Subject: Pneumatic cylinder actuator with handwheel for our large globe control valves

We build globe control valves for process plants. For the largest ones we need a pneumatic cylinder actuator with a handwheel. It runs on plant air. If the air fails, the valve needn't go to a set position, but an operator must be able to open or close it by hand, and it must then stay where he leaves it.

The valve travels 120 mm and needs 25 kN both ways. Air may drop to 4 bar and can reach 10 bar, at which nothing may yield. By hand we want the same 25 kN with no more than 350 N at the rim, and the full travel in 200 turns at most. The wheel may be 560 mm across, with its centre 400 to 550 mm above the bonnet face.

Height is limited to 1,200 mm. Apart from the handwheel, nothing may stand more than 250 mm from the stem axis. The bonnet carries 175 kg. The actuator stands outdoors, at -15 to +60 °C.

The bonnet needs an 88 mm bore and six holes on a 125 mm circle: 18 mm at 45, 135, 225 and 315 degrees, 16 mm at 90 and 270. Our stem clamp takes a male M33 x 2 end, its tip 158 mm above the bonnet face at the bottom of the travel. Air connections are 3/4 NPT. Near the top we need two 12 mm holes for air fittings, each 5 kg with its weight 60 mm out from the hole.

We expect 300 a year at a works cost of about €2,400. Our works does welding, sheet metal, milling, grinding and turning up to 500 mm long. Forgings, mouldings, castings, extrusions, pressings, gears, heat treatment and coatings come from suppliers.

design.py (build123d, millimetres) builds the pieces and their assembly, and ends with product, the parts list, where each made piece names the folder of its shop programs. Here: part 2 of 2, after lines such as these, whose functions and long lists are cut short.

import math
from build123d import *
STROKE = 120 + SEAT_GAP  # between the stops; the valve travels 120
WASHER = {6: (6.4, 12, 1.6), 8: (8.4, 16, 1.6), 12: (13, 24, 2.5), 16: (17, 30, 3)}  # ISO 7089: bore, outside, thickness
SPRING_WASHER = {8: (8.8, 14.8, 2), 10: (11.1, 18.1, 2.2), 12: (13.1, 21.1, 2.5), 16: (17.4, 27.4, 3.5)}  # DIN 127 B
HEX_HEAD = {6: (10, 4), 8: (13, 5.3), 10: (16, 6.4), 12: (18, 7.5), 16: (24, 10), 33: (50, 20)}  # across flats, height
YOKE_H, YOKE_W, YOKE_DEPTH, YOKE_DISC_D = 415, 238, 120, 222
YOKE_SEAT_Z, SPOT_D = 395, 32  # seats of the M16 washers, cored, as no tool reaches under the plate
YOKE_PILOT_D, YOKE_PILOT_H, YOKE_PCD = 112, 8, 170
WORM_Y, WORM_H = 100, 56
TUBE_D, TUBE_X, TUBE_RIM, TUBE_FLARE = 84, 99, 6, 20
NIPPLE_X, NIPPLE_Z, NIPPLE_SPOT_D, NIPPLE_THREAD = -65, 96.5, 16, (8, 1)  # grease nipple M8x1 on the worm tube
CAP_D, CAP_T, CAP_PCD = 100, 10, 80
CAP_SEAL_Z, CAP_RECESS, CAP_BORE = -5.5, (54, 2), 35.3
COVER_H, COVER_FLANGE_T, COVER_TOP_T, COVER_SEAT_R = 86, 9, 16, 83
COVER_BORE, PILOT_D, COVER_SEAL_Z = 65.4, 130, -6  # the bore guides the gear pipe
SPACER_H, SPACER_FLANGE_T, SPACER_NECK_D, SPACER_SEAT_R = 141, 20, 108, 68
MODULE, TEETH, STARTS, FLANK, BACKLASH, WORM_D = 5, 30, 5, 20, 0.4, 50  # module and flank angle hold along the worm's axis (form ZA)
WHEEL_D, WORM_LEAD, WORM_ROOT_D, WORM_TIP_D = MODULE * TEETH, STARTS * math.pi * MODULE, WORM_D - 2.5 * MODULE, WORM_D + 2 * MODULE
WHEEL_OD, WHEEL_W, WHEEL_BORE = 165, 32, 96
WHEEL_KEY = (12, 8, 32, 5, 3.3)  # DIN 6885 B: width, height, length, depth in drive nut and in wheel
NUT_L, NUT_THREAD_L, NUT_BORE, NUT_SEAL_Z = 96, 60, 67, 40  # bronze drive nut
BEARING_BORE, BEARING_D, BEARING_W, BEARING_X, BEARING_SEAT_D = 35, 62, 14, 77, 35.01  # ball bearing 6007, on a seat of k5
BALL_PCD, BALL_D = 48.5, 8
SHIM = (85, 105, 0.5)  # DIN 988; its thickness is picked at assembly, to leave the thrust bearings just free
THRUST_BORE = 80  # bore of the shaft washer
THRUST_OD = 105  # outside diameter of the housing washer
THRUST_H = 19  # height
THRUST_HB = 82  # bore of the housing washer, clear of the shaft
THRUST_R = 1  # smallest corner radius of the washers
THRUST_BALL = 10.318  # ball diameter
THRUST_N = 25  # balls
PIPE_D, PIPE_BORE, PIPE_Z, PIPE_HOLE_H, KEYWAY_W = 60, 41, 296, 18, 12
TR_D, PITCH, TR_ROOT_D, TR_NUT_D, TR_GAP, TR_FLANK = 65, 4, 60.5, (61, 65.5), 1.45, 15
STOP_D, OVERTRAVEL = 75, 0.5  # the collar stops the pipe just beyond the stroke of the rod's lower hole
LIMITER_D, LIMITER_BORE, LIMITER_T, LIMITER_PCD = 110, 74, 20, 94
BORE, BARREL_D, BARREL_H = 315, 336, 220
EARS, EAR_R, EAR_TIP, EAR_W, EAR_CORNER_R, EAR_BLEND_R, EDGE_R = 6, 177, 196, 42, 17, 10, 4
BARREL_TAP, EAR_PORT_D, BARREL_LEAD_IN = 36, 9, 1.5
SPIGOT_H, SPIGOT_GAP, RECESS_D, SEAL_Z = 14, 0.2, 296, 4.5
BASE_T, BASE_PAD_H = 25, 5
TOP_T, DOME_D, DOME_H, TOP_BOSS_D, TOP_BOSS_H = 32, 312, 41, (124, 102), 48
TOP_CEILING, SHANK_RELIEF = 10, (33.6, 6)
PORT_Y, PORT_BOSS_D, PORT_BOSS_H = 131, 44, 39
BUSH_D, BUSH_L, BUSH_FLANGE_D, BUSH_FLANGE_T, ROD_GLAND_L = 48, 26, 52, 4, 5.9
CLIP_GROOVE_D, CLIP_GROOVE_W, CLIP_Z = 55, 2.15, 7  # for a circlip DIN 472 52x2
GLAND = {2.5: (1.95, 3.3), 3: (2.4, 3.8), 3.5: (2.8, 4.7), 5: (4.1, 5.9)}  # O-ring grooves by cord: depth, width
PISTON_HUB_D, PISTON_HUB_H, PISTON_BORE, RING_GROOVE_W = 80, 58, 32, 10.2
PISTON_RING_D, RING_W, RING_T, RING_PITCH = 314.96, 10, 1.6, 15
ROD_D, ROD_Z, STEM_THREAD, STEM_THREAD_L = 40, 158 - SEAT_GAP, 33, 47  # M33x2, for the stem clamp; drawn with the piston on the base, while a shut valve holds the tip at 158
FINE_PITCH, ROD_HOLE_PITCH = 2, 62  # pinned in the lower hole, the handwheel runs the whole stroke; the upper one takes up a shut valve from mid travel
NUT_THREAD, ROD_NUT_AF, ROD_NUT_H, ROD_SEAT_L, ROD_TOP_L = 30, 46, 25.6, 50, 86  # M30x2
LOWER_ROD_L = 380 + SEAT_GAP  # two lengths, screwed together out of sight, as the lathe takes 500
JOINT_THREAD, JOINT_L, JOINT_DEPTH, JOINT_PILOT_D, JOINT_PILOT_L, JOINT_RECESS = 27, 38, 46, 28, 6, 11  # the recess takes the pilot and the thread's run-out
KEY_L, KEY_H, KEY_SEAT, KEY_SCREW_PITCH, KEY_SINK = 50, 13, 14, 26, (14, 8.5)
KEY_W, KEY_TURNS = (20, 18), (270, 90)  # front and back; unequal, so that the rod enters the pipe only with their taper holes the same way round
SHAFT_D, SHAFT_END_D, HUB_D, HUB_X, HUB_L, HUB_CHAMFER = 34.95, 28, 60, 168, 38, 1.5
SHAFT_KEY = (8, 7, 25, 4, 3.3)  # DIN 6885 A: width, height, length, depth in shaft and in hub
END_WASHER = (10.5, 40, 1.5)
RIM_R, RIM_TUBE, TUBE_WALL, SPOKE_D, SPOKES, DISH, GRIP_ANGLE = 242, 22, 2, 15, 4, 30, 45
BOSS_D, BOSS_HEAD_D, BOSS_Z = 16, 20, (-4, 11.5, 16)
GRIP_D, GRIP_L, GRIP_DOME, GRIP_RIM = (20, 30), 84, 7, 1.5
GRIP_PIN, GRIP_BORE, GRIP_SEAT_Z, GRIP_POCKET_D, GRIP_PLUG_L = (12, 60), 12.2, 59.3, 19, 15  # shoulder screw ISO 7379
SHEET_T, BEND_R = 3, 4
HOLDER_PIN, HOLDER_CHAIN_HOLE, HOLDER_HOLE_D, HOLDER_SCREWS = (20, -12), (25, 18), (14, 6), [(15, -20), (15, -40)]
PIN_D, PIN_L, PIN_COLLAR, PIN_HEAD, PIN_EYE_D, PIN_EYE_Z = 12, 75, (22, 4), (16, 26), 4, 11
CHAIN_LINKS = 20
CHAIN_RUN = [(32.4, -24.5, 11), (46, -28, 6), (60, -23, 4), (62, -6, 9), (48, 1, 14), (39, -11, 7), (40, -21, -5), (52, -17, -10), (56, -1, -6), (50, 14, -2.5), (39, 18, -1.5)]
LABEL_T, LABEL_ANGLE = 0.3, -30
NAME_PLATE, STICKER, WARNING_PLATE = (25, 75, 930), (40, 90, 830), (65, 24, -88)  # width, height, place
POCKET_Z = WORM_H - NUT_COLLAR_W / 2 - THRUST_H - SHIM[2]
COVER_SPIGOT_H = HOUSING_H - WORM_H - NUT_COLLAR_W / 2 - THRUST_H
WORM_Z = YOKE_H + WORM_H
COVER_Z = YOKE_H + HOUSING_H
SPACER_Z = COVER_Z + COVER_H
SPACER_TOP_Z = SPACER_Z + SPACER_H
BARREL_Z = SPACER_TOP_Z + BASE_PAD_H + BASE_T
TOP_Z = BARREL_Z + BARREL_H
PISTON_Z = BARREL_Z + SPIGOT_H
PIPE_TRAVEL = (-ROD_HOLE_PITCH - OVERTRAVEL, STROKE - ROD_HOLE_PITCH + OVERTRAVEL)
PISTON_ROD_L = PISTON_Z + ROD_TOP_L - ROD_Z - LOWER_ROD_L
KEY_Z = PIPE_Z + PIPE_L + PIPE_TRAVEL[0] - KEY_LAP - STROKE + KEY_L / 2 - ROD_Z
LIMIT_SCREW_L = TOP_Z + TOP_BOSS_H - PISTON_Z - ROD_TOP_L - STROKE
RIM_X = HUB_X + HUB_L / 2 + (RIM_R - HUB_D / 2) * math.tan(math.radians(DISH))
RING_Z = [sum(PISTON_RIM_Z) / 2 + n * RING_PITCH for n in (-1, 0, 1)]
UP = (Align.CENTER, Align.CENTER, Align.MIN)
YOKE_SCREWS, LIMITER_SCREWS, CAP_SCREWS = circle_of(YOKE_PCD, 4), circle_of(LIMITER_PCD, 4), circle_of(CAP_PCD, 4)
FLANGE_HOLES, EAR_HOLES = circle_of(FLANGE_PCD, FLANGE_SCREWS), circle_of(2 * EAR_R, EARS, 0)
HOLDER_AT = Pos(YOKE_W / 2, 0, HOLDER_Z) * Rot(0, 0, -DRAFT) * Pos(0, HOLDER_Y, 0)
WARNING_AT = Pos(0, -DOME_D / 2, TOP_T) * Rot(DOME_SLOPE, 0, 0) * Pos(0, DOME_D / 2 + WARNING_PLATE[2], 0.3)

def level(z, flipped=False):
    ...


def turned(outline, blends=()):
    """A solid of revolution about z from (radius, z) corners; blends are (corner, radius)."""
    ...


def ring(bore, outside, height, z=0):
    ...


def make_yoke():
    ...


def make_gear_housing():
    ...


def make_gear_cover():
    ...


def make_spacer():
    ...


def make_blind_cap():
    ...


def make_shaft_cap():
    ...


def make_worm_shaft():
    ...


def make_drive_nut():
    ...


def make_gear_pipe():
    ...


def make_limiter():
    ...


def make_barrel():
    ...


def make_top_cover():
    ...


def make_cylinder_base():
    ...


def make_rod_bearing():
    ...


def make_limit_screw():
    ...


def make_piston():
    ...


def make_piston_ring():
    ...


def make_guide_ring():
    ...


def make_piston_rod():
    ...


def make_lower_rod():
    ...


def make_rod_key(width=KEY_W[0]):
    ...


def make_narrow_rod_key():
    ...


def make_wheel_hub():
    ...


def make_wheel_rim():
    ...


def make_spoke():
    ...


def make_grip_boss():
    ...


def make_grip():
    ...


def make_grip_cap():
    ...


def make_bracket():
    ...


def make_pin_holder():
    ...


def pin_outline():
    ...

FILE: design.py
def make_lock_pin():
    with BuildPart() as pin:
        add(turned([(0, -PIN_L), *pin_outline(), (0, PIN_HEAD[1])]))
        with Locations(Location((0, 0, PIN_EYE_Z), (90, 0, 0))):
            Hole(PIN_EYE_D / 2)
    return pin.part


def barrel_label(width, height):
    with BuildPart() as label:
        with BuildSketch(Plane.XZ):
            with Locations((BARREL_D / 2, 0)):
                Rectangle(LABEL_T, height, align=(Align.MIN, Align.CENTER))
        revolve(axis=Axis.Z, revolution_arc=math.degrees(2 * width / BARREL_D))
    return label.part


def make_name_plate():
    return barrel_label(*NAME_PLATE[:2])


def make_sticker():
    return barrel_label(*STICKER[:2])


def make_warning_plate():
    with BuildPart() as plate:
        with BuildSketch():
            RectangleRounded(*WARNING_PLATE[:2], 2)
        extrude(amount=LABEL_T)
    return plate.part


# Bought parts


def hexagon(flats, height, both=True):
    """A hexagon on z = 0 with its corners chamfered at 30 degrees."""
    r, drop = flats / 2, flats / 10 * math.tan(math.radians(30))
    with BuildPart() as body:
        with BuildSketch():
            RegularPolygon(r, 6, major_radius=False)
        extrude(amount=height)
        add(turned([(0, 0), (r - 0.01, 0), (1.2 * r, drop if both else 0), (1.2 * r, height - drop), (r - 0.01, height), (0, height)]), mode=Mode.INTERSECT)
    return body.part


def shank(d, length):
    return turned([(0, 0), (0, -length), (d / 2 - 0.6, -length), (d / 2, 0.6 - length), (d / 2, 0)])


def make_hex_screw(d, length):
    with BuildPart() as screw:
        add([hexagon(*HEX_HEAD[d]), shank(d, length)])
    return screw.part


def socket_head(d, height, key):
    with BuildPart() as head:
        Cylinder(d / 2, height, align=UP)
        chamfer(head.edges().group_by(Axis.Z)[-1], 0.7)
        with BuildSketch(Plane.XY.offset(height)):
            RegularPolygon(key / 2, 6, major_radius=False)
        extrude(amount=-0.55 * height, mode=Mode.SUBTRACT)
    return head.part


def make_key_screw():
    with BuildPart() as screw:
        add([socket_head(13, 8, 6), shank(8, 16)])
    return screw.part


def make_shoulder_screw():
    d, length = GRIP_PIN
    with BuildPart() as screw:
        add([Pos(0, 0, length) * socket_head(18, 8, 6), shank(10, 16)])
        Cylinder(d / 2, length, align=UP)
    return screw.part


def make_spring_washer(d):
    bore, outside, t = SPRING_WASHER[d]
    with BuildPart() as washer:
        add(ring(bore, outside, t))
        with Locations(Location((outside / 2, 0, t / 2), (30, 0, 0))):
            Box(outside / 2, 0.6, 4 * t, mode=Mode.SUBTRACT)
    return washer.part


def make_piston_nut():
    with BuildPart() as nut:
        add(hexagon(ROD_NUT_AF, ROD_NUT_H))
        Hole(NUT_THREAD / 2)
    return nut.part


def make_eye_nut():
    with BuildPart() as eye:  # DIN 582 M16
        add(turned([(0, 0), (17.5, 0), (17.5, 6), (12, 14), (0, 14)]))
        with Locations(Location((0, 0, 31), (0, 90, 0))):
            Torus(24.5, 6.5)
        Cylinder(8, 22, align=UP, mode=Mode.SUBTRACT)
    return eye.part


def make_o_ring(bore, cord):
    with BuildPart() as seal:
        Torus((bore + cord) / 2, cord / 2)
    return seal.part


def make_circlip():
    r = CLIP_GROOVE_D / 2
    with BuildPart() as clip:
        with BuildSketch():
            Circle(r)
            with Locations((0, -0.9)):
                Circle(r - 3.8, mode=Mode.SUBTRACT)
            with Locations((-6.3, -23.2), (6.3, -23.2)):
                Circle(3)
                Circle(1.25, mode=Mode.SUBTRACT)
            Rectangle(7.6, 2 * r, align=(Align.CENTER, Align.MAX), mode=Mode.SUBTRACT)
        extrude(amount=2)
    return clip.part


def thrust_helper(bore, outside):
    with BuildPart() as washer:
        Cylinder(outside / 2, (THRUST_H - 0.55 * THRUST_BALL) / 2, align=(Align.CENTER, Align.CENTER, Align.MIN))
        Cylinder(bore / 2, THRUST_H, mode=Mode.SUBTRACT)
        fillet(washer.edges().filter_by(GeomType.CIRCLE).group_by(Axis.Z)[0], THRUST_R)
        with Locations((0, 0, THRUST_H / 2 + 0.02 * THRUST_BALL - 0.02)):
            Torus((THRUST_BORE + THRUST_OD) / 4, 0.52 * THRUST_BALL, mode=Mode.SUBTRACT)  # the groove that the balls run in
    return washer.part


def make_thrust_housing_washer():
    return thrust_helper(THRUST_HB, THRUST_OD)


def make_thrust_balls():
    with BuildPart() as balls:
        Cylinder((THRUST_BORE + THRUST_OD) / 4 + 0.58 * THRUST_BALL, 0.35 * THRUST_BALL)  # the cage
        Cylinder((THRUST_BORE + THRUST_OD) / 4 - 0.58 * THRUST_BALL, THRUST_H, mode=Mode.SUBTRACT)
        with PolarLocations((THRUST_BORE + THRUST_OD) / 4, THRUST_N):
            Sphere(THRUST_BALL / 2)
    return Pos(0, 0, THRUST_H / 2) * balls.part


def make_thrust_shaft_washer():
    return Location((0, 0, THRUST_H), (180, 0, 0)) * thrust_helper(THRUST_BORE, THRUST_OD - 0.2)


def make_bearing_outer():
    r = BEARING_D / 2
    with BuildPart() as outer:
        add(turned([(22.05, 0.5), (r - 3.5, 0.5), (r - 3.5, 0), (r - 1, 0), (r, 1), (r, BEARING_W - 1), (r - 1, BEARING_W), (r - 3.5, BEARING_W), (r - 3.5, BEARING_W - 0.5), (22.05, BEARING_W - 0.5)]))
        with Locations((0, 0, BEARING_W / 2)):
            Torus(BALL_PCD / 2, BALL_D / 2 + 0.05, mode=Mode.SUBTRACT)
    return outer.part


def make_bearing_inner():
    r = BEARING_BORE / 2
    with BuildPart() as inner:
        add(turned([(r, 1), (r + 1, 0), (22, 0), (22, BEARING_W), (r + 1, BEARING_W), (r, BEARING_W - 1)]))
        with Locations((0, 0, BEARING_W / 2)):
            Torus(BALL_PCD / 2, BALL_D / 2)
    return inner.part


def wheel_flank(r, z, side):
    """The furthest point to one side that a thread of the worm sweeps on the wheel's circle r, at the height z."""
    angles = []
    for a in (math.radians(n / 5) for n in range(-200, 201)):
        along, off = r * math.sin(a), WORM_Y - r * math.cos(a)
        out = math.hypot(off, z) - WORM_D / 2
        if out <= 1.2 * MODULE:
            half = (math.pi * MODULE / 2 + BACKLASH) / 2 - out * math.tan(math.radians(FLANK))
            angles.append(side * a + (half - side * (along - WORM_LEAD * math.atan2(z, off) / math.tau)) / (WHEEL_D / 2))
    return r * math.cos(max(angles)), side * r * math.sin(max(angles))


def make_worm_wheel():
    with BuildPart() as gap:
        for z in ((WHEEL_W / 2 + 0.5) * n / 3 for n in range(-3, 4)):
            root = WORM_Y - math.sqrt((WORM_D / 2 + 1.15 * MODULE) ** 2 - z ** 2)
            with BuildSketch(Plane.XY.offset(z)):
                with BuildLine():
                    a, b = [Spline(*[wheel_flank(root + (WHEEL_OD / 2 + 0.8 - root) * n / 7, z, side) for n in range(8)]) for side in (1, -1)]
                    Line(a @ 0, b @ 0)
                    Line(a @ 1, b @ 1)
                make_face()
        loft()
    with BuildPart() as wheel:
        add(ring(WHEEL_BORE, WHEEL_OD, WHEEL_W, -WHEEL_W / 2))
        Torus(WORM_Y, WORM_D / 2 - MODULE, mode=Mode.SUBTRACT)  # throat
        Box(WHEEL_BORE / 2 + WHEEL_KEY[4], WHEEL_KEY[0], WHEEL_W, align=(Align.MIN, Align.CENTER, Align.CENTER), mode=Mode.SUBTRACT)
        with PolarLocations(0, TEETH, 90 + 180 / TEETH):
            add(gap.part, mode=Mode.SUBTRACT)
    return wheel.part

def make_wheel_key():
    return Box(WHEEL_KEY[1], WHEEL_KEY[0], WHEEL_KEY[2], align=(Align.MIN, Align.CENTER, Align.CENTER))


def make_grease_nipple():
    with BuildPart() as nipple:  # DIN 71412 A
        add([shank(NIPPLE_THREAD[0], 5.5), hexagon(9, 3, both=False)])
        add(turned([(0, 3), (3, 3), (2.45, 4.4), (2.45, 5.8), (3.25, 6.8), (3.25, 7.9), (1.6, 10.5), (0, 10.5)]))
        with Locations((0, 0, 3)):
            Hole(1.25, 9)
    return nipple.part


def make_parallel_key():
    with BuildPart() as key:
        with BuildSketch():
            SlotOverall(SHAFT_KEY[2], SHAFT_KEY[0])
        extrude(amount=SHAFT_KEY[1])
    return key.part


def make_split_pin():
    d, gap, turn = 3.6, 0.036, math.radians(60)  # ISO 1234 4x25, its legs opened behind the lock pin's head
    eye_r, eye_z = 1.75 + gap, 4.45
    foot_r = (eye_z ** 2 + gap ** 2 - eye_r ** 2) / (2 * (eye_r - gap))
    x, z = (foot_r + gap) * eye_r / (foot_r + eye_r), foot_r * eye_z / (foot_r + eye_r)
    with BuildPart() as pin:
        for side, length in ((1, 29), (-1, 25)):
            with BuildSketch() as half_round:
                Circle(d / 2)
                with Locations((side * (gap - d), 0)):
                    Rectangle(2 * d, 2 * d, mode=Mode.SUBTRACT)
            with BuildLine(Plane.XZ) as leg:
                through = Line((side * gap, 0), (side * gap, -PIN_HEAD[0]))
                bend = TangentArc(through @ 1, (side * (gap + d - d * math.cos(turn)), -PIN_HEAD[0] - d * math.sin(turn)), tangent=(0, -1))
                Line(bend @ 1, bend @ 1 + (bend % 1) * (length - PIN_HEAD[0] - d * turn))
            sweep(half_round.sketch, path=leg.line)
        with BuildLine(Plane.XZ) as eye:
            foot = TangentArc((-gap, 0), (-x, z), tangent=(0, 1))
            loop = TangentArc((-x, z), (x, z), tangent=foot % 1)
            TangentArc((x, z), (gap, 0), tangent=loop % 1)
        sweep(half_round.sketch, path=eye.line)
    return pin.part


def make_chain():
    """Links of 2 x 12, looped up between the split pin's eye and the hole in the holder."""
    with BuildSketch(Plane.XZ) as middle_line:
        SlotOverall(14, 6, rotation=90)
    with BuildPart() as link:
        with BuildSketch():
            with Locations((3, 0)):
                Circle(1)
        sweep(path=middle_line.sketch.wire())
    run, pitch = Edge.make_spline(CHAIN_RUN), Vector(12, 0, 0)
    nodes = [run @ 0 - pitch, *[run @ (n / (CHAIN_LINKS - 2)) for n in range(CHAIN_LINKS - 1)], run @ 1 - pitch]
    links, across = [], Vector(0, 1, 0)
    for a, b in zip(nodes, nodes[1:]):
        across = (b - a).cross(across) if b != nodes[-1] else Vector(0, 0, 1)  # each link stands square to the one before
        links.append(Plane((a + b) / 2, across, b - a).location * link.part.solid())
    return Part(links)


def lifted(seats, *heights):
    return [seat * Pos(0, 0, sum(heights)) for seat in seats]


def seats(place, centres, z=0):
    return [place * Pos(x, y, z) for x, y in centres]


def copies(name, first, last=None):
    return [f"{name}-{n}" for n in (range(first, last + 1) if last else range(1, first + 1))]


if __name__ == "__main__":
    axle = Location((0, WORM_Y, WORM_Z), (0, 90, 0))
    caps = [axle * level(TUBE_X), axle * level(-TUBE_X, True)]
    bearings = [axle * level(BEARING_X), axle * level(-BEARING_X, True)]
    thrusts = [level(YOKE_H + POCKET_Z + SHIM[2]), level(COVER_Z - COVER_SPIGOT_H, True)]
    handwheel = axle * Rot(0, 0, 90 + GRIP_ANGLE)
    crank = handwheel * Pos(RIM_R, 0, RIM_X)
    base, top = level(BARREL_Z, True), level(TOP_Z)
    keys = [Rot(0, 0, turn) * Location((KEY_SEAT, 0, ROD_Z + KEY_Z), (0, 90, 0)) for turn in KEY_TURNS]
    pin = HOLDER_AT * Pos(*HOLDER_PIN)

    m8 = seats(level(COVER_Z), FLANGE_HOLES, COVER_FLANGE_T) + [s for cap in caps for s in seats(cap, CAP_SCREWS, CAP_T)]
    m8_limiter = seats(level(YOKE_H - YOKE_PILOT_H, True), LIMITER_SCREWS, LIMITER_T)
    m12 = seats(level(SPACER_Z), FLANGE_HOLES, SPACER_FLANGE_T) + seats(level(SPACER_TOP_Z, True), FLANGE_HOLES, SPACER_FLANGE_T)
    m16_yoke = seats(level(YOKE_SEAT_Z, True), YOKE_SCREWS)
    ears = seats(top, EAR_HOLES, TOP_T)
    m16_plain, m16_eyes, m16_brackets = seats(base, EAR_HOLES, BASE_T) + ears[1:3], [ears[0], ears[3]], ears[4:]
    m6 = [HOLDER_AT * Location((SHEET_T, y, z), (0, 90, 0)) for y, z in HOLDER_SCREWS]
    shaft_end = axle * level(HUB_X + HUB_L)

    washer, spring = {d: ring(*size) for d, size in WASHER.items()}, {d: make_spring_washer(d) for d in SPRING_WASHER}
    lock = {d: WASHER[d][2] + SPRING_WASHER[d][2] for d in (8, 12, 16)}
    screw = {size: make_hex_screw(*size) for size in [(6, 12), (8, 25), (8, 35), (10, 20), (12, 40), (16, 45), (16, 60)]}
    spoke, guide_ring, bracket, eye_nut, key_screw = make_spoke(), make_guide_ring(), make_bracket(), make_eye_nut(), make_key_screw()
    thrust_balls = make_thrust_balls()

    assembly = Compound(children=[
        level(0) * make_yoke(),  # Yoke-1
        level(YOKE_H) * make_gear_housing(),  # Gear housing-1
        level(COVER_Z) * Rot(0, 0, 45) * make_gear_cover(),  # Gear cover-1
        level(SPACER_Z) * make_spacer(),  # Spacer-1
        caps[0] * make_shaft_cap(),  # Shaft cap-1
        caps[1] * make_blind_cap(),  # Blind cap-1
        axle * make_worm_shaft(),  # Worm shaft-1
        level(WORM_Z) * make_drive_nut(),  # Drive nut-1
        level(PIPE_Z) * make_gear_pipe(),  # Gear pipe-1
        level(YOKE_H - YOKE_PILOT_H - LIMITER_T) * make_limiter(),  # Limiter-1
        base * make_cylinder_base(),  # Cylinder base-1
        level(BARREL_Z) * make_barrel(),  # Barrel-1
        top * make_top_cover(),  # Top cover-1
        top * level(TOP_BOSS_H) * make_limit_screw(),  # Limit screw-1
        level(PISTON_Z - CLIP_Z - BUSH_L) * make_rod_bearing(),  # Rod bearing-1
        level(ROD_Z + LOWER_ROD_L) * make_piston_rod(),  # Piston rod-1
        level(ROD_Z) * make_lower_rod(),  # Lower rod-1
        level(PISTON_Z) * make_piston(),  # Piston-1
        level(PISTON_Z + RING_Z[1] - RING_W / 2) * make_piston_ring(),  # Piston ring-1
        *[level(PISTON_Z + z - RING_W / 2) * Rot(0, 0, 180 * n) * guide_ring for n, z in enumerate(RING_Z[::2])],  # Guide ring
        keys[0] * make_rod_key(),  # Rod key-1
        keys[1] * make_narrow_rod_key(),  # Narrow rod key-1
        axle * level(HUB_X) * make_wheel_hub(),  # Wheel hub-1
        handwheel * level(RIM_X) * make_wheel_rim(),  # Wheel rim-1
        *[handwheel * Rot(0, 0, 360 * n / SPOKES) * Location((HUB_D / 2, 0, HUB_X + HUB_L / 2), (0, 90 - DISH, 0)) * spoke for n in range(SPOKES)],  # Spoke
        crank * make_grip_boss(),  # Grip boss-1
        crank * level(BOSS_Z[2] + 0.2) * make_grip(),  # Grip-1
        crank * level(BOSS_Z[2] + 0.2 + GRIP_L) * make_grip_cap(),  # Grip cap-1
        *[seat * Rot(0, 0, -90) * bracket for seat in m16_brackets],  # Bracket
        HOLDER_AT * make_pin_holder(),  # Pin holder-1
        pin * make_lock_pin(),  # Lock pin-1
        Location((0, 0, NAME_PLATE[2]), (0, 0, LABEL_ANGLE - math.degrees(NAME_PLATE[0] / BARREL_D))) * make_name_plate(),  # Name plate-1
        Location((0, 0, STICKER[2]), (0, 0, LABEL_ANGLE - math.degrees(STICKER[0] / BARREL_D))) * make_sticker(),  # Sticker-1
        top * WARNING_AT * make_warning_plate(),  # Warning plate-1
        level(WORM_Z) * make_worm_wheel(),  # Worm wheel-1
        Pos(WHEEL_BORE / 2 - WHEEL_KEY[3], 0, WORM_Z) * make_wheel_key(),  # Wheel key-1
        Pos(NIPPLE_X, WORM_Y, YOKE_H + NIPPLE_Z) * make_grease_nipple(),  # Grease nipple-1
        *[place * make_bearing_outer() for place in bearings],  # Worm bearing outer ring
        *[place * make_bearing_inner() for place in bearings],  # Worm bearing inner ring
        level(YOKE_H + POCKET_Z) * ring(*SHIM),  # Shim-1
        *[place * make_thrust_housing_washer() for place in thrusts],  # Thrust bearing housing washer
        *[place * thrust_balls for place in thrusts],  # Thrust bearing balls
        *[place * make_thrust_shaft_washer() for place in thrusts],  # Thrust bearing shaft washer
        *[end * level(-SEAL_Z - GLAND[5][1] / 2) * make_o_ring(306, 5) for end in (base, top)],  # Barrel O-ring
        level(PISTON_Z + RING_Z[1]) * make_o_ring(303, 5),  # Piston O-ring-1
        level(PISTON_Z + PISTON_HUB_H / 2 + GLAND[3][1] / 2) * make_o_ring(31.5, 3),  # Hub O-ring-1
        level(PISTON_Z - CLIP_Z - BUSH_L - ROD_GLAND_L + 5 / 2) * make_o_ring(39, 5),  # Rod O-ring-1
        top * level(TOP_BOSS_H - GLAND[3.5][0] / 2) * make_o_ring(33, 3.5),  # Limit screw O-ring-1
        caps[0] * level(GLAND[3][1] / 2) * make_o_ring(35, 3),  # Shaft O-ring-1
        *[cap * level(CAP_SEAL_Z + GLAND[2.5][1] / 2) * make_o_ring(58, 2.5) for cap in caps],  # Cap O-ring
        level(COVER_Z + COVER_SEAL_Z + GLAND[2.5][1] / 2) * make_o_ring(164, 2.5),  # Gear cover O-ring-1
        *[level(WORM_Z + side * (NUT_SEAL_Z + GLAND[2.5][1] / 2)) * make_o_ring(76, 2.5) for side in (-1, 1)],  # Drive nut O-ring
        level(PISTON_Z - CLIP_Z) * make_circlip(),  # Circlip-1
        level(PISTON_Z + PISTON_HUB_H) * make_piston_nut(),  # Piston nut-1
        *[place * Pos(side * KEY_SCREW_PITCH / 2, 0, KEY_H - KEY_SINK[1]) * key_screw for place in keys for side in (1, -1)],  # Key screw
        axle * Location((SHAFT_END_D / 2 - SHAFT_KEY[3], 0, HUB_X + HUB_L / 2), (0, 90, 0)) * make_parallel_key(),  # Parallel key-1
        shaft_end * ring(*END_WASHER),  # End washer-1
        shaft_end * level(END_WASHER[2]) * spring[10],  # Spring washer M10-1
        shaft_end * level(END_WASHER[2] + SPRING_WASHER[10][2]) * screw[10, 20],  # Wheel screw-1
        crank * level(BOSS_Z[2]) * make_shoulder_screw(),  # Grip screw-1
        *[seat * washer[8] for seat in m8 + m8_limiter],  # Washer M8
        *[seat * spring[8] for seat in lifted(m8 + m8_limiter, WASHER[8][2])],  # Spring washer M8
        *[seat * screw[8, 25] for seat in lifted(m8, lock[8])],  # Gearbox screw
        *[seat * screw[8, 35] for seat in lifted(m8_limiter, lock[8])],  # Limiter screw
        *[seat * washer[12] for seat in m12],  # Washer M12
        *[seat * spring[12] for seat in lifted(m12, WASHER[12][2])],  # Spring washer M12
        *[seat * screw[12, 40] for seat in lifted(m12, lock[12])],  # Spacer screw
        *[seat * washer[16] for seat in m16_yoke + m16_plain + m16_eyes],  # Washer M16
        *[seat * spring[16] for seat in lifted(m16_yoke, WASHER[16][2]) + lifted(m16_brackets, SHEET_T)],  # Spring washer M16
        *[seat * screw[16, 45] for seat in lifted(m16_yoke, lock[16])],  # Yoke screw
        *[seat * screw[16, 60] for seat in lifted(m16_plain, WASHER[16][2]) + lifted(m16_brackets, SHEET_T, SPRING_WASHER[16][2])],  # Cylinder screw
        *[seat * shank(16, 80) for seat in lifted(m16_eyes, WASHER[16][2], 14)],  # Stud
        *[seat * eye_nut for seat in lifted(m16_eyes, WASHER[16][2])],  # Eye nut
        *[seat * washer[6] for seat in m6],  # Washer M6
        *[seat * screw[6, 12] for seat in lifted(m6, WASHER[6][2])],  # Holder screw
        pin * Location((0, -PIN_HEAD[0] / 2, PIN_EYE_Z), (90, 0, 0)) * make_split_pin(),  # Split pin-1
        HOLDER_AT * make_chain(),  # Chain-1
    ])

    def made(name, material, finish, **more):
        return {name: {"folder": name.lower().replace(" ", "_"), "material": material, "finish": finish, **more}}

    def bought(name, what, finish="stainless steel", **more):
        return {name: {"bought": what, "finish": finish, **more}}

    def thread(male, d, pitch, z0, z1):
        return {"male": male, "d": d, "pitch": pitch, "from": [0, 0, z0], "to": [0, 0, z1]}

    def put(names, way=(0, 0, 1), travel=100, **more):
        return {"put": [names] if isinstance(names, str) else names, "from": list(way), "travel": travel, **more}

    def bolt(kinds, numbers, *path):
        """Washers and screws, one layer after the other; kinds maps each name to the number of its first copy."""
        return [{"put": [f"{name}-{first + n}" for n in numbers], "path": [list(move) for move in path]} for name, first in kinds.items()]

    def thrust_bearing(n):
        return [f"Thrust bearing {part}-{n}" for part in ("housing washer", "balls", "shaft washer")]

    def worm_bearing(n):
        return [f"Worm bearing {part} ring-{n}" for part in ("outer", "inner")]

    PAINT, STEEL, NBR = "light grey paint", "stainless steel", {"finish": "black rubber", "material": "rubber NBR"}
    THRUST_BEARING = "thrust ball bearing 51116, 80 x 105 x 19"
    DOWNWARD, RIGHT, LEFT = (0, 0, -1), (1, 0, 0), (-1, 0, 0)
    HALVES = ((range(4), (0, 250, 0)), (range(4, 8), (0, -250, 0)))  # screws between two flanges come in from behind and from the front
    turns = 360 * TEETH / STARTS / PITCH  # degrees of the handwheel for a millimetre of the pipe
    spoke_ways = [[-math.sin(math.radians(DISH))] + [-math.cos(math.radians(DISH)) * f(math.radians(GRIP_ANGLE + 360 * n / SPOKES)) for f in (math.cos, math.sin)] for n in range(SPOKES)]

    product = {
        "name": "Pneumatic cylinder valve actuator with handwheel",
        "yearly": 300,
        "pieces": {
            **made("Yoke", "cast steel", PAINT),
            **made("Gear housing", "ductile iron", PAINT),
            **made("Gear cover", "ductile iron", PAINT),
            **made("Spacer", "cast steel", PAINT),
            **made("Shaft cap", "mild steel S235", PAINT),
            **made("Blind cap", "mild steel S235", PAINT),
            **made("Worm shaft", "alloy steel 42CrMo4", "zinc steel"),  # like the rod, from bar that is sold hardened and tempered
            **made("Drive nut", "phosphor bronze", "bronze"),
            **made("Gear pipe", "stainless steel 316", STEEL),  # cold drawn, yield 400 MPa or more
            **made("Limiter", "stainless steel 304", "chrome"),
            **made("Cylinder base", "ductile iron", PAINT),
            **made("Barrel", "aluminium 6063-T6", "anodised aluminium",
                   threads=[{**thread(False, 16, 2, 0, 0), "from": [x, 0, BARREL_H - BARREL_TAP], "to": [x, 0, BARREL_H]} for x in (EAR_R, -EAR_R)]),
            **made("Top cover", "ductile iron", PAINT, threads=[thread(False, STEM_THREAD, FINE_PITCH, TOP_CEILING, TOP_BOSS_H - SHANK_RELIEF[1])]),
            **made("Limit screw", "stainless steel 304", STEEL, threads=[thread(True, STEM_THREAD, FINE_PITCH, -LIMIT_SCREW_L, -3)]),
            **made("Rod bearing", "phosphor bronze", "bronze"),
            **made("Piston rod", "alloy steel 42CrMo4", "chrome", threads=[thread(False, JOINT_THREAD, FINE_PITCH, JOINT_RECESS, JOINT_L + 3),
                                                                          thread(True, NUT_THREAD, FINE_PITCH, PISTON_ROD_L - ROD_TOP_L + PISTON_HUB_H, PISTON_ROD_L)]),
            **made("Lower rod", "alloy steel 42CrMo4", "chrome", threads=[thread(True, JOINT_THREAD, FINE_PITCH, LOWER_ROD_L + JOINT_RECESS - 2, LOWER_ROD_L + JOINT_L)]),
            **made("Piston", "cast iron", "cast iron"),
            **made("Piston ring", "HDPE", "white plastic", flexible=True),
            **made("Guide ring", "HDPE", "white plastic", flexible=True),
            **made("Rod key", "stainless steel 304", "chrome"),
            **made("Narrow rod key", "stainless steel 304", "chrome"),
            **made("Wheel hub", "mild steel S235", PAINT),
            **made("Wheel rim", "mild steel S235", PAINT),  # its ends are butt-welded under a spoke; drawn endless
            **made("Spoke", "mild steel S235", PAINT),
            **made("Grip boss", "mild steel S235", PAINT),
            **made("Grip", "acetal (POM)", "black plastic"),
            **made("Grip cap", "acetal (POM)", "black plastic"),
            **made("Bracket", "stainless steel 304", STEEL),
            **made("Pin holder", "stainless steel 304", STEEL),
            **made("Lock pin", "stainless steel 420", STEEL),
            **made("Name plate", "PET", "white plastic"),
            **made("Sticker", "PET", "white plastic"),
            **made("Warning plate", "PET", "white plastic"),
            **bought("Worm wheel", f"stock worm wheel, throated, module {MODULE}, {TEETH} teeth, for a right-hand worm of {STARTS} starts, centres {WORM_Y}, CuSn12, bored {WHEEL_BORE} H7 with keyway",
                     "bronze", material="phosphor bronze", grams=3050),
            **bought("Wheel key", "square-ended parallel key DIN6885 B 12 x 8 x 32, steel C45", "bright steel", material="steel C45", grams=24),
            **bought("Grease nipple", "grease nipple M8x1, DIN 71412 A, straight, stainless A2", material="stainless steel 303", grams=4.4, threads=[thread(True, *NIPPLE_THREAD, -5.5, 0)]),
            **{f"Worm bearing {part} ring": {"bought": "ball bearing 6007-2RS C3, 35 x 62 x 14", "material": "bearing steel 100Cr6", "finish": "ground steel", "grams": grams} for part, grams in (("outer", 75), ("inner", 80))},
            **bought("Thrust bearing housing washer", THRUST_BEARING, "ground steel", material="bearing steel 100Cr6", grams=155.4),
            **bought("Thrust bearing balls", THRUST_BEARING, "bright steel", material="bearing steel 100Cr6 balls in a pressed steel cage", grams=105),
            **bought("Thrust bearing shaft washer", THRUST_BEARING, "ground steel", material="bearing steel 100Cr6", grams=159.6),

            **bought("Shim", "shim ring 85 x 105 x 0.5, steel, DIN 988", "bright steel", material="steel strip, cold rolled", grams=12),
            **bought("Barrel O-ring", "ORING 306x5", **NBR),

            **bought("Piston O-ring", "ORING 303x5", **NBR),
            **bought("Hub O-ring", "ORING 31.5x3", **NBR),
            **bought("Rod O-ring", "ORING 39x5", **NBR),
            **bought("Limit screw O-ring", "ORING 33x3.5", **NBR),
            **bought("Shaft O-ring", "ORING 35x3", **NBR),
            **bought("Cap O-ring", "ORING 58x2.5", **NBR),
            **bought("Gear cover O-ring", "ORING 164x2.5", **NBR),
            **bought("Drive nut O-ring", "ORING 76x2.5", **NBR),
            **bought("Circlip", "bore circlip DIN 472 52 x 2, groove 55 x 2.15", "blackened spring steel", material="spring steel", grams=9, flexible=True),
            **bought("Piston nut", "hexagon nut ISO 8673 M30x2", "zinc steel", material="steel C45", grams=225, threads=[thread(False, NUT_THREAD, FINE_PITCH, 0, ROD_NUT_H)]),
            **bought("Key screw", "ISO4762 M8x16"),
            **bought("Parallel key", "parallel key DIN6885 A 8 x 7 x 25, steel C45", "bright steel", material="steel C45", grams=10),
            **bought("End washer", "large or penny washer M10, 40 x 1.5, stainless A2", material="stainless steel 304", grams=14),
            **bought("Wheel screw", "ISO4017 M10x20"),
            **bought("Grip screw", "shoulder screw 12 x 60, M10, ISO 7379, 12.9, zinc flake", "zinc steel", material="alloy steel 42CrMo4", grams=76, threads=[thread(True, 10, 1.5, -3, -16)]),
            **{f"Washer M{d}": {"bought": f"ISO7089 M{d}" + " 300 HV" * (d == 8), "finish": STEEL} for d in WASHER},
            **{f"Spring washer M{d}": {"bought": f"spring lock washer M{d}, DIN 127 B, stainless A2", "material": "stainless spring steel 301", "finish": STEEL} for d in SPRING_WASHER},
            **bought("Gearbox screw", "ISO4017 M8x25 10.9, zinc flake", "zinc steel", material="alloy steel 42CrMo4"),  # 35 Nm, as those of the gear cover carry the thrust; the other ISO screws are A2-70
            **bought("Limiter screw", "ISO4017 M8x35"),
            **bought("Spacer screw", "ISO4017 M12x40"),
            **bought("Yoke screw", "ISO4017 M16x45"),
            **bought("Cylinder screw", "ISO4017 M16x60"),
            **bought("Holder screw", "ISO4017 M6x12"),
            **bought("Stud", "ROD M16x80"),
            **bought("Eye nut", "eye nut DIN 582 M16, 700 kg", "zinc steel", material="forged steel C15E", grams=230, threads=[thread(False, 16, 2, 0, 14)]),
            **bought("Split pin", "opened split pin ISO1234 4 x 25, in 16 mm pin, zinc-plated steel", "zinc steel", material="mild steel", grams=3, set=True),
            **bought("Chain", f"link chain DIN5685-A 2 x 12, {CHAIN_LINKS} links, stainless A2", material="stainless steel 304", grams=17),
        },
        "bodies": {
            "frame": ["Yoke-1"],
            "rod": ["Piston rod-1", "Lower rod-1", "Piston-1", "Piston nut-1", "Piston O-ring-1", "Hub O-ring-1", "Piston ring-1", *copies("Guide ring", 2), "Rod key-1", "Narrow rod key-1", *copies("Key screw", 4)],
            "handwheel": ["Worm shaft-1", *copies("Worm bearing inner ring", 2), "Parallel key-1", "Wheel hub-1", "Wheel rim-1", *copies("Spoke", SPOKES), "Grip boss-1", "Grip screw-1",
                          "End washer-1", "Spring washer M10-1", "Wheel screw-1"],
            "grip": ["Grip-1", "Grip cap-1"],
            "worm wheel": ["Drive nut-1", "Worm wheel-1", "Wheel key-1", *copies("Drive nut O-ring", 2), *copies("Thrust bearing shaft washer", 2)],
            "pipe": ["Gear pipe-1"],
            **{f"cage {n}": [f"Thrust bearing balls-{n}"] for n in (1, 2)},
        },
        "joins": [
            *[[name, other, "weld"] for name in copies("Spoke", SPOKES) for other in ("Wheel hub-1", "Wheel rim-1")],  # TIG fillets
            ["Grip boss-1", "Wheel rim-1", "weld"],
            ["Grip cap-1", "Grip-1", "snap"],
            # Thread adhesive; on the gear cover it seals the two holes that open into the worm's tunnel.
            ["Lower rod-1", "Piston rod-1", "glue"], ["Piston nut-1", "Piston rod-1", "glue"], ["Limit screw-1", "Top cover-1", "glue"], ["Grip screw-1", "Grip boss-1", "glue"],
            *[[name, "Lower rod-1", "glue"] for name in copies("Key screw", 4)],
            *[[name, "Gear housing-1", "glue"] for name in copies("Gearbox screw", 2, 3)],
            *[[name, "Worm shaft-1", "press"] for name in copies("Worm bearing inner ring", 2)],
            ["Lock pin-1", "Pin holder-1", "rests"],
            ["Chain-1", "Split pin-1", "linked"], ["Chain-1", "Pin holder-1", "linked"],
            ["Name plate-1", "Barrel-1", "glue"], ["Sticker-1", "Barrel-1", "glue"], ["Warning plate-1", "Top cover-1", "glue"],
        ],
        # For air service the pipe is wound up to its neutral mark. For hand service the lock pin goes through pipe and rod,
        # and the handwheel moves both; here the pin stays parked, and each moves alone
        "joints": [
            {"name": "stroke", "type": "slide", "on": "frame", "moves": "rod", "at": [0, 0, PISTON_Z], "axis": [0, 0, 1], "range": [0, STROKE], "holds_by": "load"},
            {"name": "handwheel", "type": "hinge", "on": "frame", "moves": "handwheel", "at": [0, WORM_Y, WORM_Z], "axis": [1, 0, 0], "range": [turns * end for end in PIPE_TRAVEL]},
            {"name": "grip", "type": "hinge", "on": "handwheel", "moves": "grip", "at": crank.position, "axis": [1, 0, 0]},
            {"name": "worm wheel", "type": "hinge", "on": "frame", "moves": "worm wheel", "at": [0, 0, WORM_Z], "axis": [0, 0, 1]},
            {"name": "pipe", "type": "slide", "on": "frame", "moves": "pipe", "at": [0, 0, WORM_Z], "axis": [0, 0, 1], "range": list(PIPE_TRAVEL)},
            *[{"name": f"cage {n}", "type": "hinge", "on": "frame", "moves": f"cage {n}", "at": place.position, "axis": [0, 0, 1]} for n, place in zip((1, 2), thrusts)],
        ],
        "couples": [
            {"follows": "worm wheel", "drive": "handwheel", "ratio": STARTS / TEETH, "between": ["Worm wheel-1", "Worm shaft-1"], "starts": STARTS},
            {"follows": "pipe", "drive": "worm wheel", "ratio": PITCH / 360, "between": ["Gear pipe-1", "Drive nut-1"], "left": True},
        ],
        "stops": [
            {"joint": "stroke", "at": 0, "between": ["Piston-1", "Cylinder base-1"]},
            {"joint": "stroke", "at": STROKE, "between": ["Piston rod-1", "Limit screw-1"]},
            {"joint": "pipe", "at": PIPE_TRAVEL[0], "between": ["Gear pipe-1", "Gear cover-1"]},
            {"joint": "pipe", "at": PIPE_TRAVEL[1], "between": ["Gear pipe-1", "Cylinder base-1"]},
        ],
        "order": [
            {"group": "wheel", "steps": [
                {"put": ["Wheel rim-1"]}, put("Grip boss-1", RIGHT, 40), *[put(name, way, 30) for name, way in zip(copies("Spoke", SPOKES), spoke_ways)], put("Wheel hub-1", LEFT, 60)]},
            {"group": "shaft cap", "steps": [{"put": ["Shaft cap-1"]}, put("Shaft O-ring-1", RIGHT, 20), put("Cap O-ring-1", LEFT, 20)]},
            {"group": "blind cap", "steps": [{"put": ["Blind cap-1"]}, put("Cap O-ring-2", RIGHT, 20)]},
            {"group": "gear cover", "steps": [{"put": ["Gear cover-1"]}, put("Gear cover O-ring-1", DOWNWARD, 20)]},
            {"group": "drive nut", "steps": [{"put": ["Drive nut-1"]}, put("Wheel key-1", RIGHT, 20), put("Worm wheel-1"), put("Drive nut O-ring-1", DOWNWARD, 20), put("Drive nut O-ring-2", travel=20)]},
            {"group": "worm", "steps": [{"put": ["Worm shaft-1"]}, put(worm_bearing(1), RIGHT, 140)]},
            {"group": "gearbox", "steps": [
                {"put": ["Gear housing-1"]}, put("Shim-1"), put(thrust_bearing(1)), put("@drive nut"),
                put("@worm", RIGHT, 200, lead=WORM_LEAD, at=[0, WORM_Y, WORM_Z]), put(worm_bearing(2), LEFT, 40),  # pressed on by its inner ring, against the worm's free end
                put("@shaft cap", RIGHT, 130), put("@blind cap", LEFT, 30),
                *bolt({"Washer M8": 9, "Spring washer M8": 9, "Gearbox screw": 9}, range(4), (130, 0, 0)),
                *bolt({"Washer M8": 13, "Spring washer M8": 13, "Gearbox screw": 13}, range(4), (-40, 0, 0)),
                put("Grease nipple-1"), put(thrust_bearing(2)), put("@gear cover"),
                *[step for half, out in HALVES for step in bolt({"Washer M8": 1, "Spring washer M8": 1, "Gearbox screw": 1}, half, (0, 0, 28), out)],
                put("Gear pipe-1", travel=320, lead=-PITCH, at=[0, 0, WORM_Z]), put("Limiter-1", DOWNWARD, 130),
                *bolt({"Washer M8": 17, "Spring washer M8": 17, "Limiter screw": 1}, range(4), (0, 0, -140))]},
            {"group": "piston", "steps": [
                {"put": ["Piston-1"]}, put("Hub O-ring-1"), put("Piston O-ring-1"), put("Piston ring-1"), put("Guide ring-1", DOWNWARD), put("Guide ring-2"), put("Piston rod-1", DOWNWARD), put("Piston nut-1")]},
            {"group": "top cover", "steps": [{"put": ["Top cover-1"]}, put("Barrel O-ring-2", DOWNWARD, 30), put("Limit screw O-ring-1"), put("Limit screw-1")]},
            {"group": "cylinder", "steps": [
                {"put": ["Cylinder base-1"]}, put("Rod O-ring-1"), put("Rod bearing-1"), put("Circlip-1"), put("Barrel O-ring-1"), put("Barrel-1"),
                *bolt({"Washer M16": 5, "Cylinder screw": 1}, range(6), (0, 0, -80)),
                put("@piston", travel=480), put("Lower rod-1", DOWNWARD), put("@top cover"), put(copies("Bracket", 2)), put(copies("Washer M16", 11, 14)), put(copies("Spring washer M16", 5, 6)),
                put(copies("Cylinder screw", 7, 10)), put(copies("Stud", 2)), put(copies("Eye nut", 2)),
                put("Rod key-1", (0, -1, 0), 200), put(copies("Key screw", 2), (0, -1, 0), 200), put("Narrow rod key-1", (0, 1, 0), 200), put(copies("Key screw", 3, 4), (0, 1, 0), 200),
                put("Spacer-1", DOWNWARD, 600),
                *[step for half, out in HALVES for step in bolt({"Washer M12": 9, "Spring washer M12": 9, "Spacer screw": 9}, half, (0, 0, -42), out)]]},
            {"put": ["Yoke-1"]}, put("@gearbox", travel=130),
            *[step for half, y in ((range(2), 200), (range(2, 4), -200)) for step in bolt({"Washer M16": 1, "Spring washer M16": 1, "Yoke screw": 1}, half, (0, 0, -50), (0, y, 0))],
            put("@cylinder", travel=540),
            *[step for half, out in HALVES for step in bolt({"Washer M12": 1, "Spring washer M12": 1, "Spacer screw": 1}, half, (0, 0, 42), out)],
            put("Parallel key-1", DOWNWARD, 40), put("@wheel", RIGHT, 60), *[put(name, RIGHT, 150) for name in ("End washer-1", "Spring washer M10-1", "Wheel screw-1", "Grip-1", "Grip screw-1", "Grip cap-1")],
            *[put(names, RIGHT, 40) for names in ("Pin holder-1", copies("Washer M6", 2), copies("Holder screw", 2))],
            {"group": "pin", "steps": [{"put": ["Lock pin-1"]}, put("Split pin-1", (0, -1, 0), 40)]},
            {"put": ["@pin"], "path": [[0, 0, 80], [0, -150, 0]]}, {"put": ["Chain-1"], "in_place": "opened"},
            put(["Name plate-1", "Sticker-1"], (math.cos(math.radians(LABEL_ANGLE)), math.sin(math.radians(LABEL_ANGLE)), 0), 60), put("Warning plate-1"),
        ],
        "show": [{"move": {"stroke": STROKE}, "seconds": 1.5}, {"move": {"stroke": 0}, "seconds": 1.5}, {"move": {"handwheel": 2160}, "seconds": 3, "steady": True}],
        "spec": {
            "work": [{"drive": "handwheel", "by": "arm", "out": "pipe", "travel": STROKE + 2 * OVERTRAVEL, "newtons": 29000}],
            "loads": [{"in": "Barrel-1", "bar": 10}, {"joint": "handwheel", "newton_metres": 360 * RIM_R / 1000}],
            "flows": [{"of": "air", "bar": 10, "in": [0, PORT_Y, TOP_Z + PORT_BOSS_H - 5], "out": [0, PORT_Y, TOP_Z - 50], "bore": 20},
                      {"of": "air", "bar": 10, "in": [0, PORT_Y, SPACER_TOP_Z + 5], "out": [0, PORT_Y / 2, PISTON_Z + 5], "bore": 20}],
            "size": [613, 551, 1093], "grams": 147000, "use": "outdoor", "celsius": [-20, 70],
            "mates": [["Top cover-1", "NPT 3/4"], ["Cylinder base-1", "NPT 3/4"], ["Lower rod-1", "M33x2"], ["Yoke-1", "PCD 125"]],
        },
        "stands": False, "mounted": ["Yoke-1"], "part_of": "globe control valve",
    }
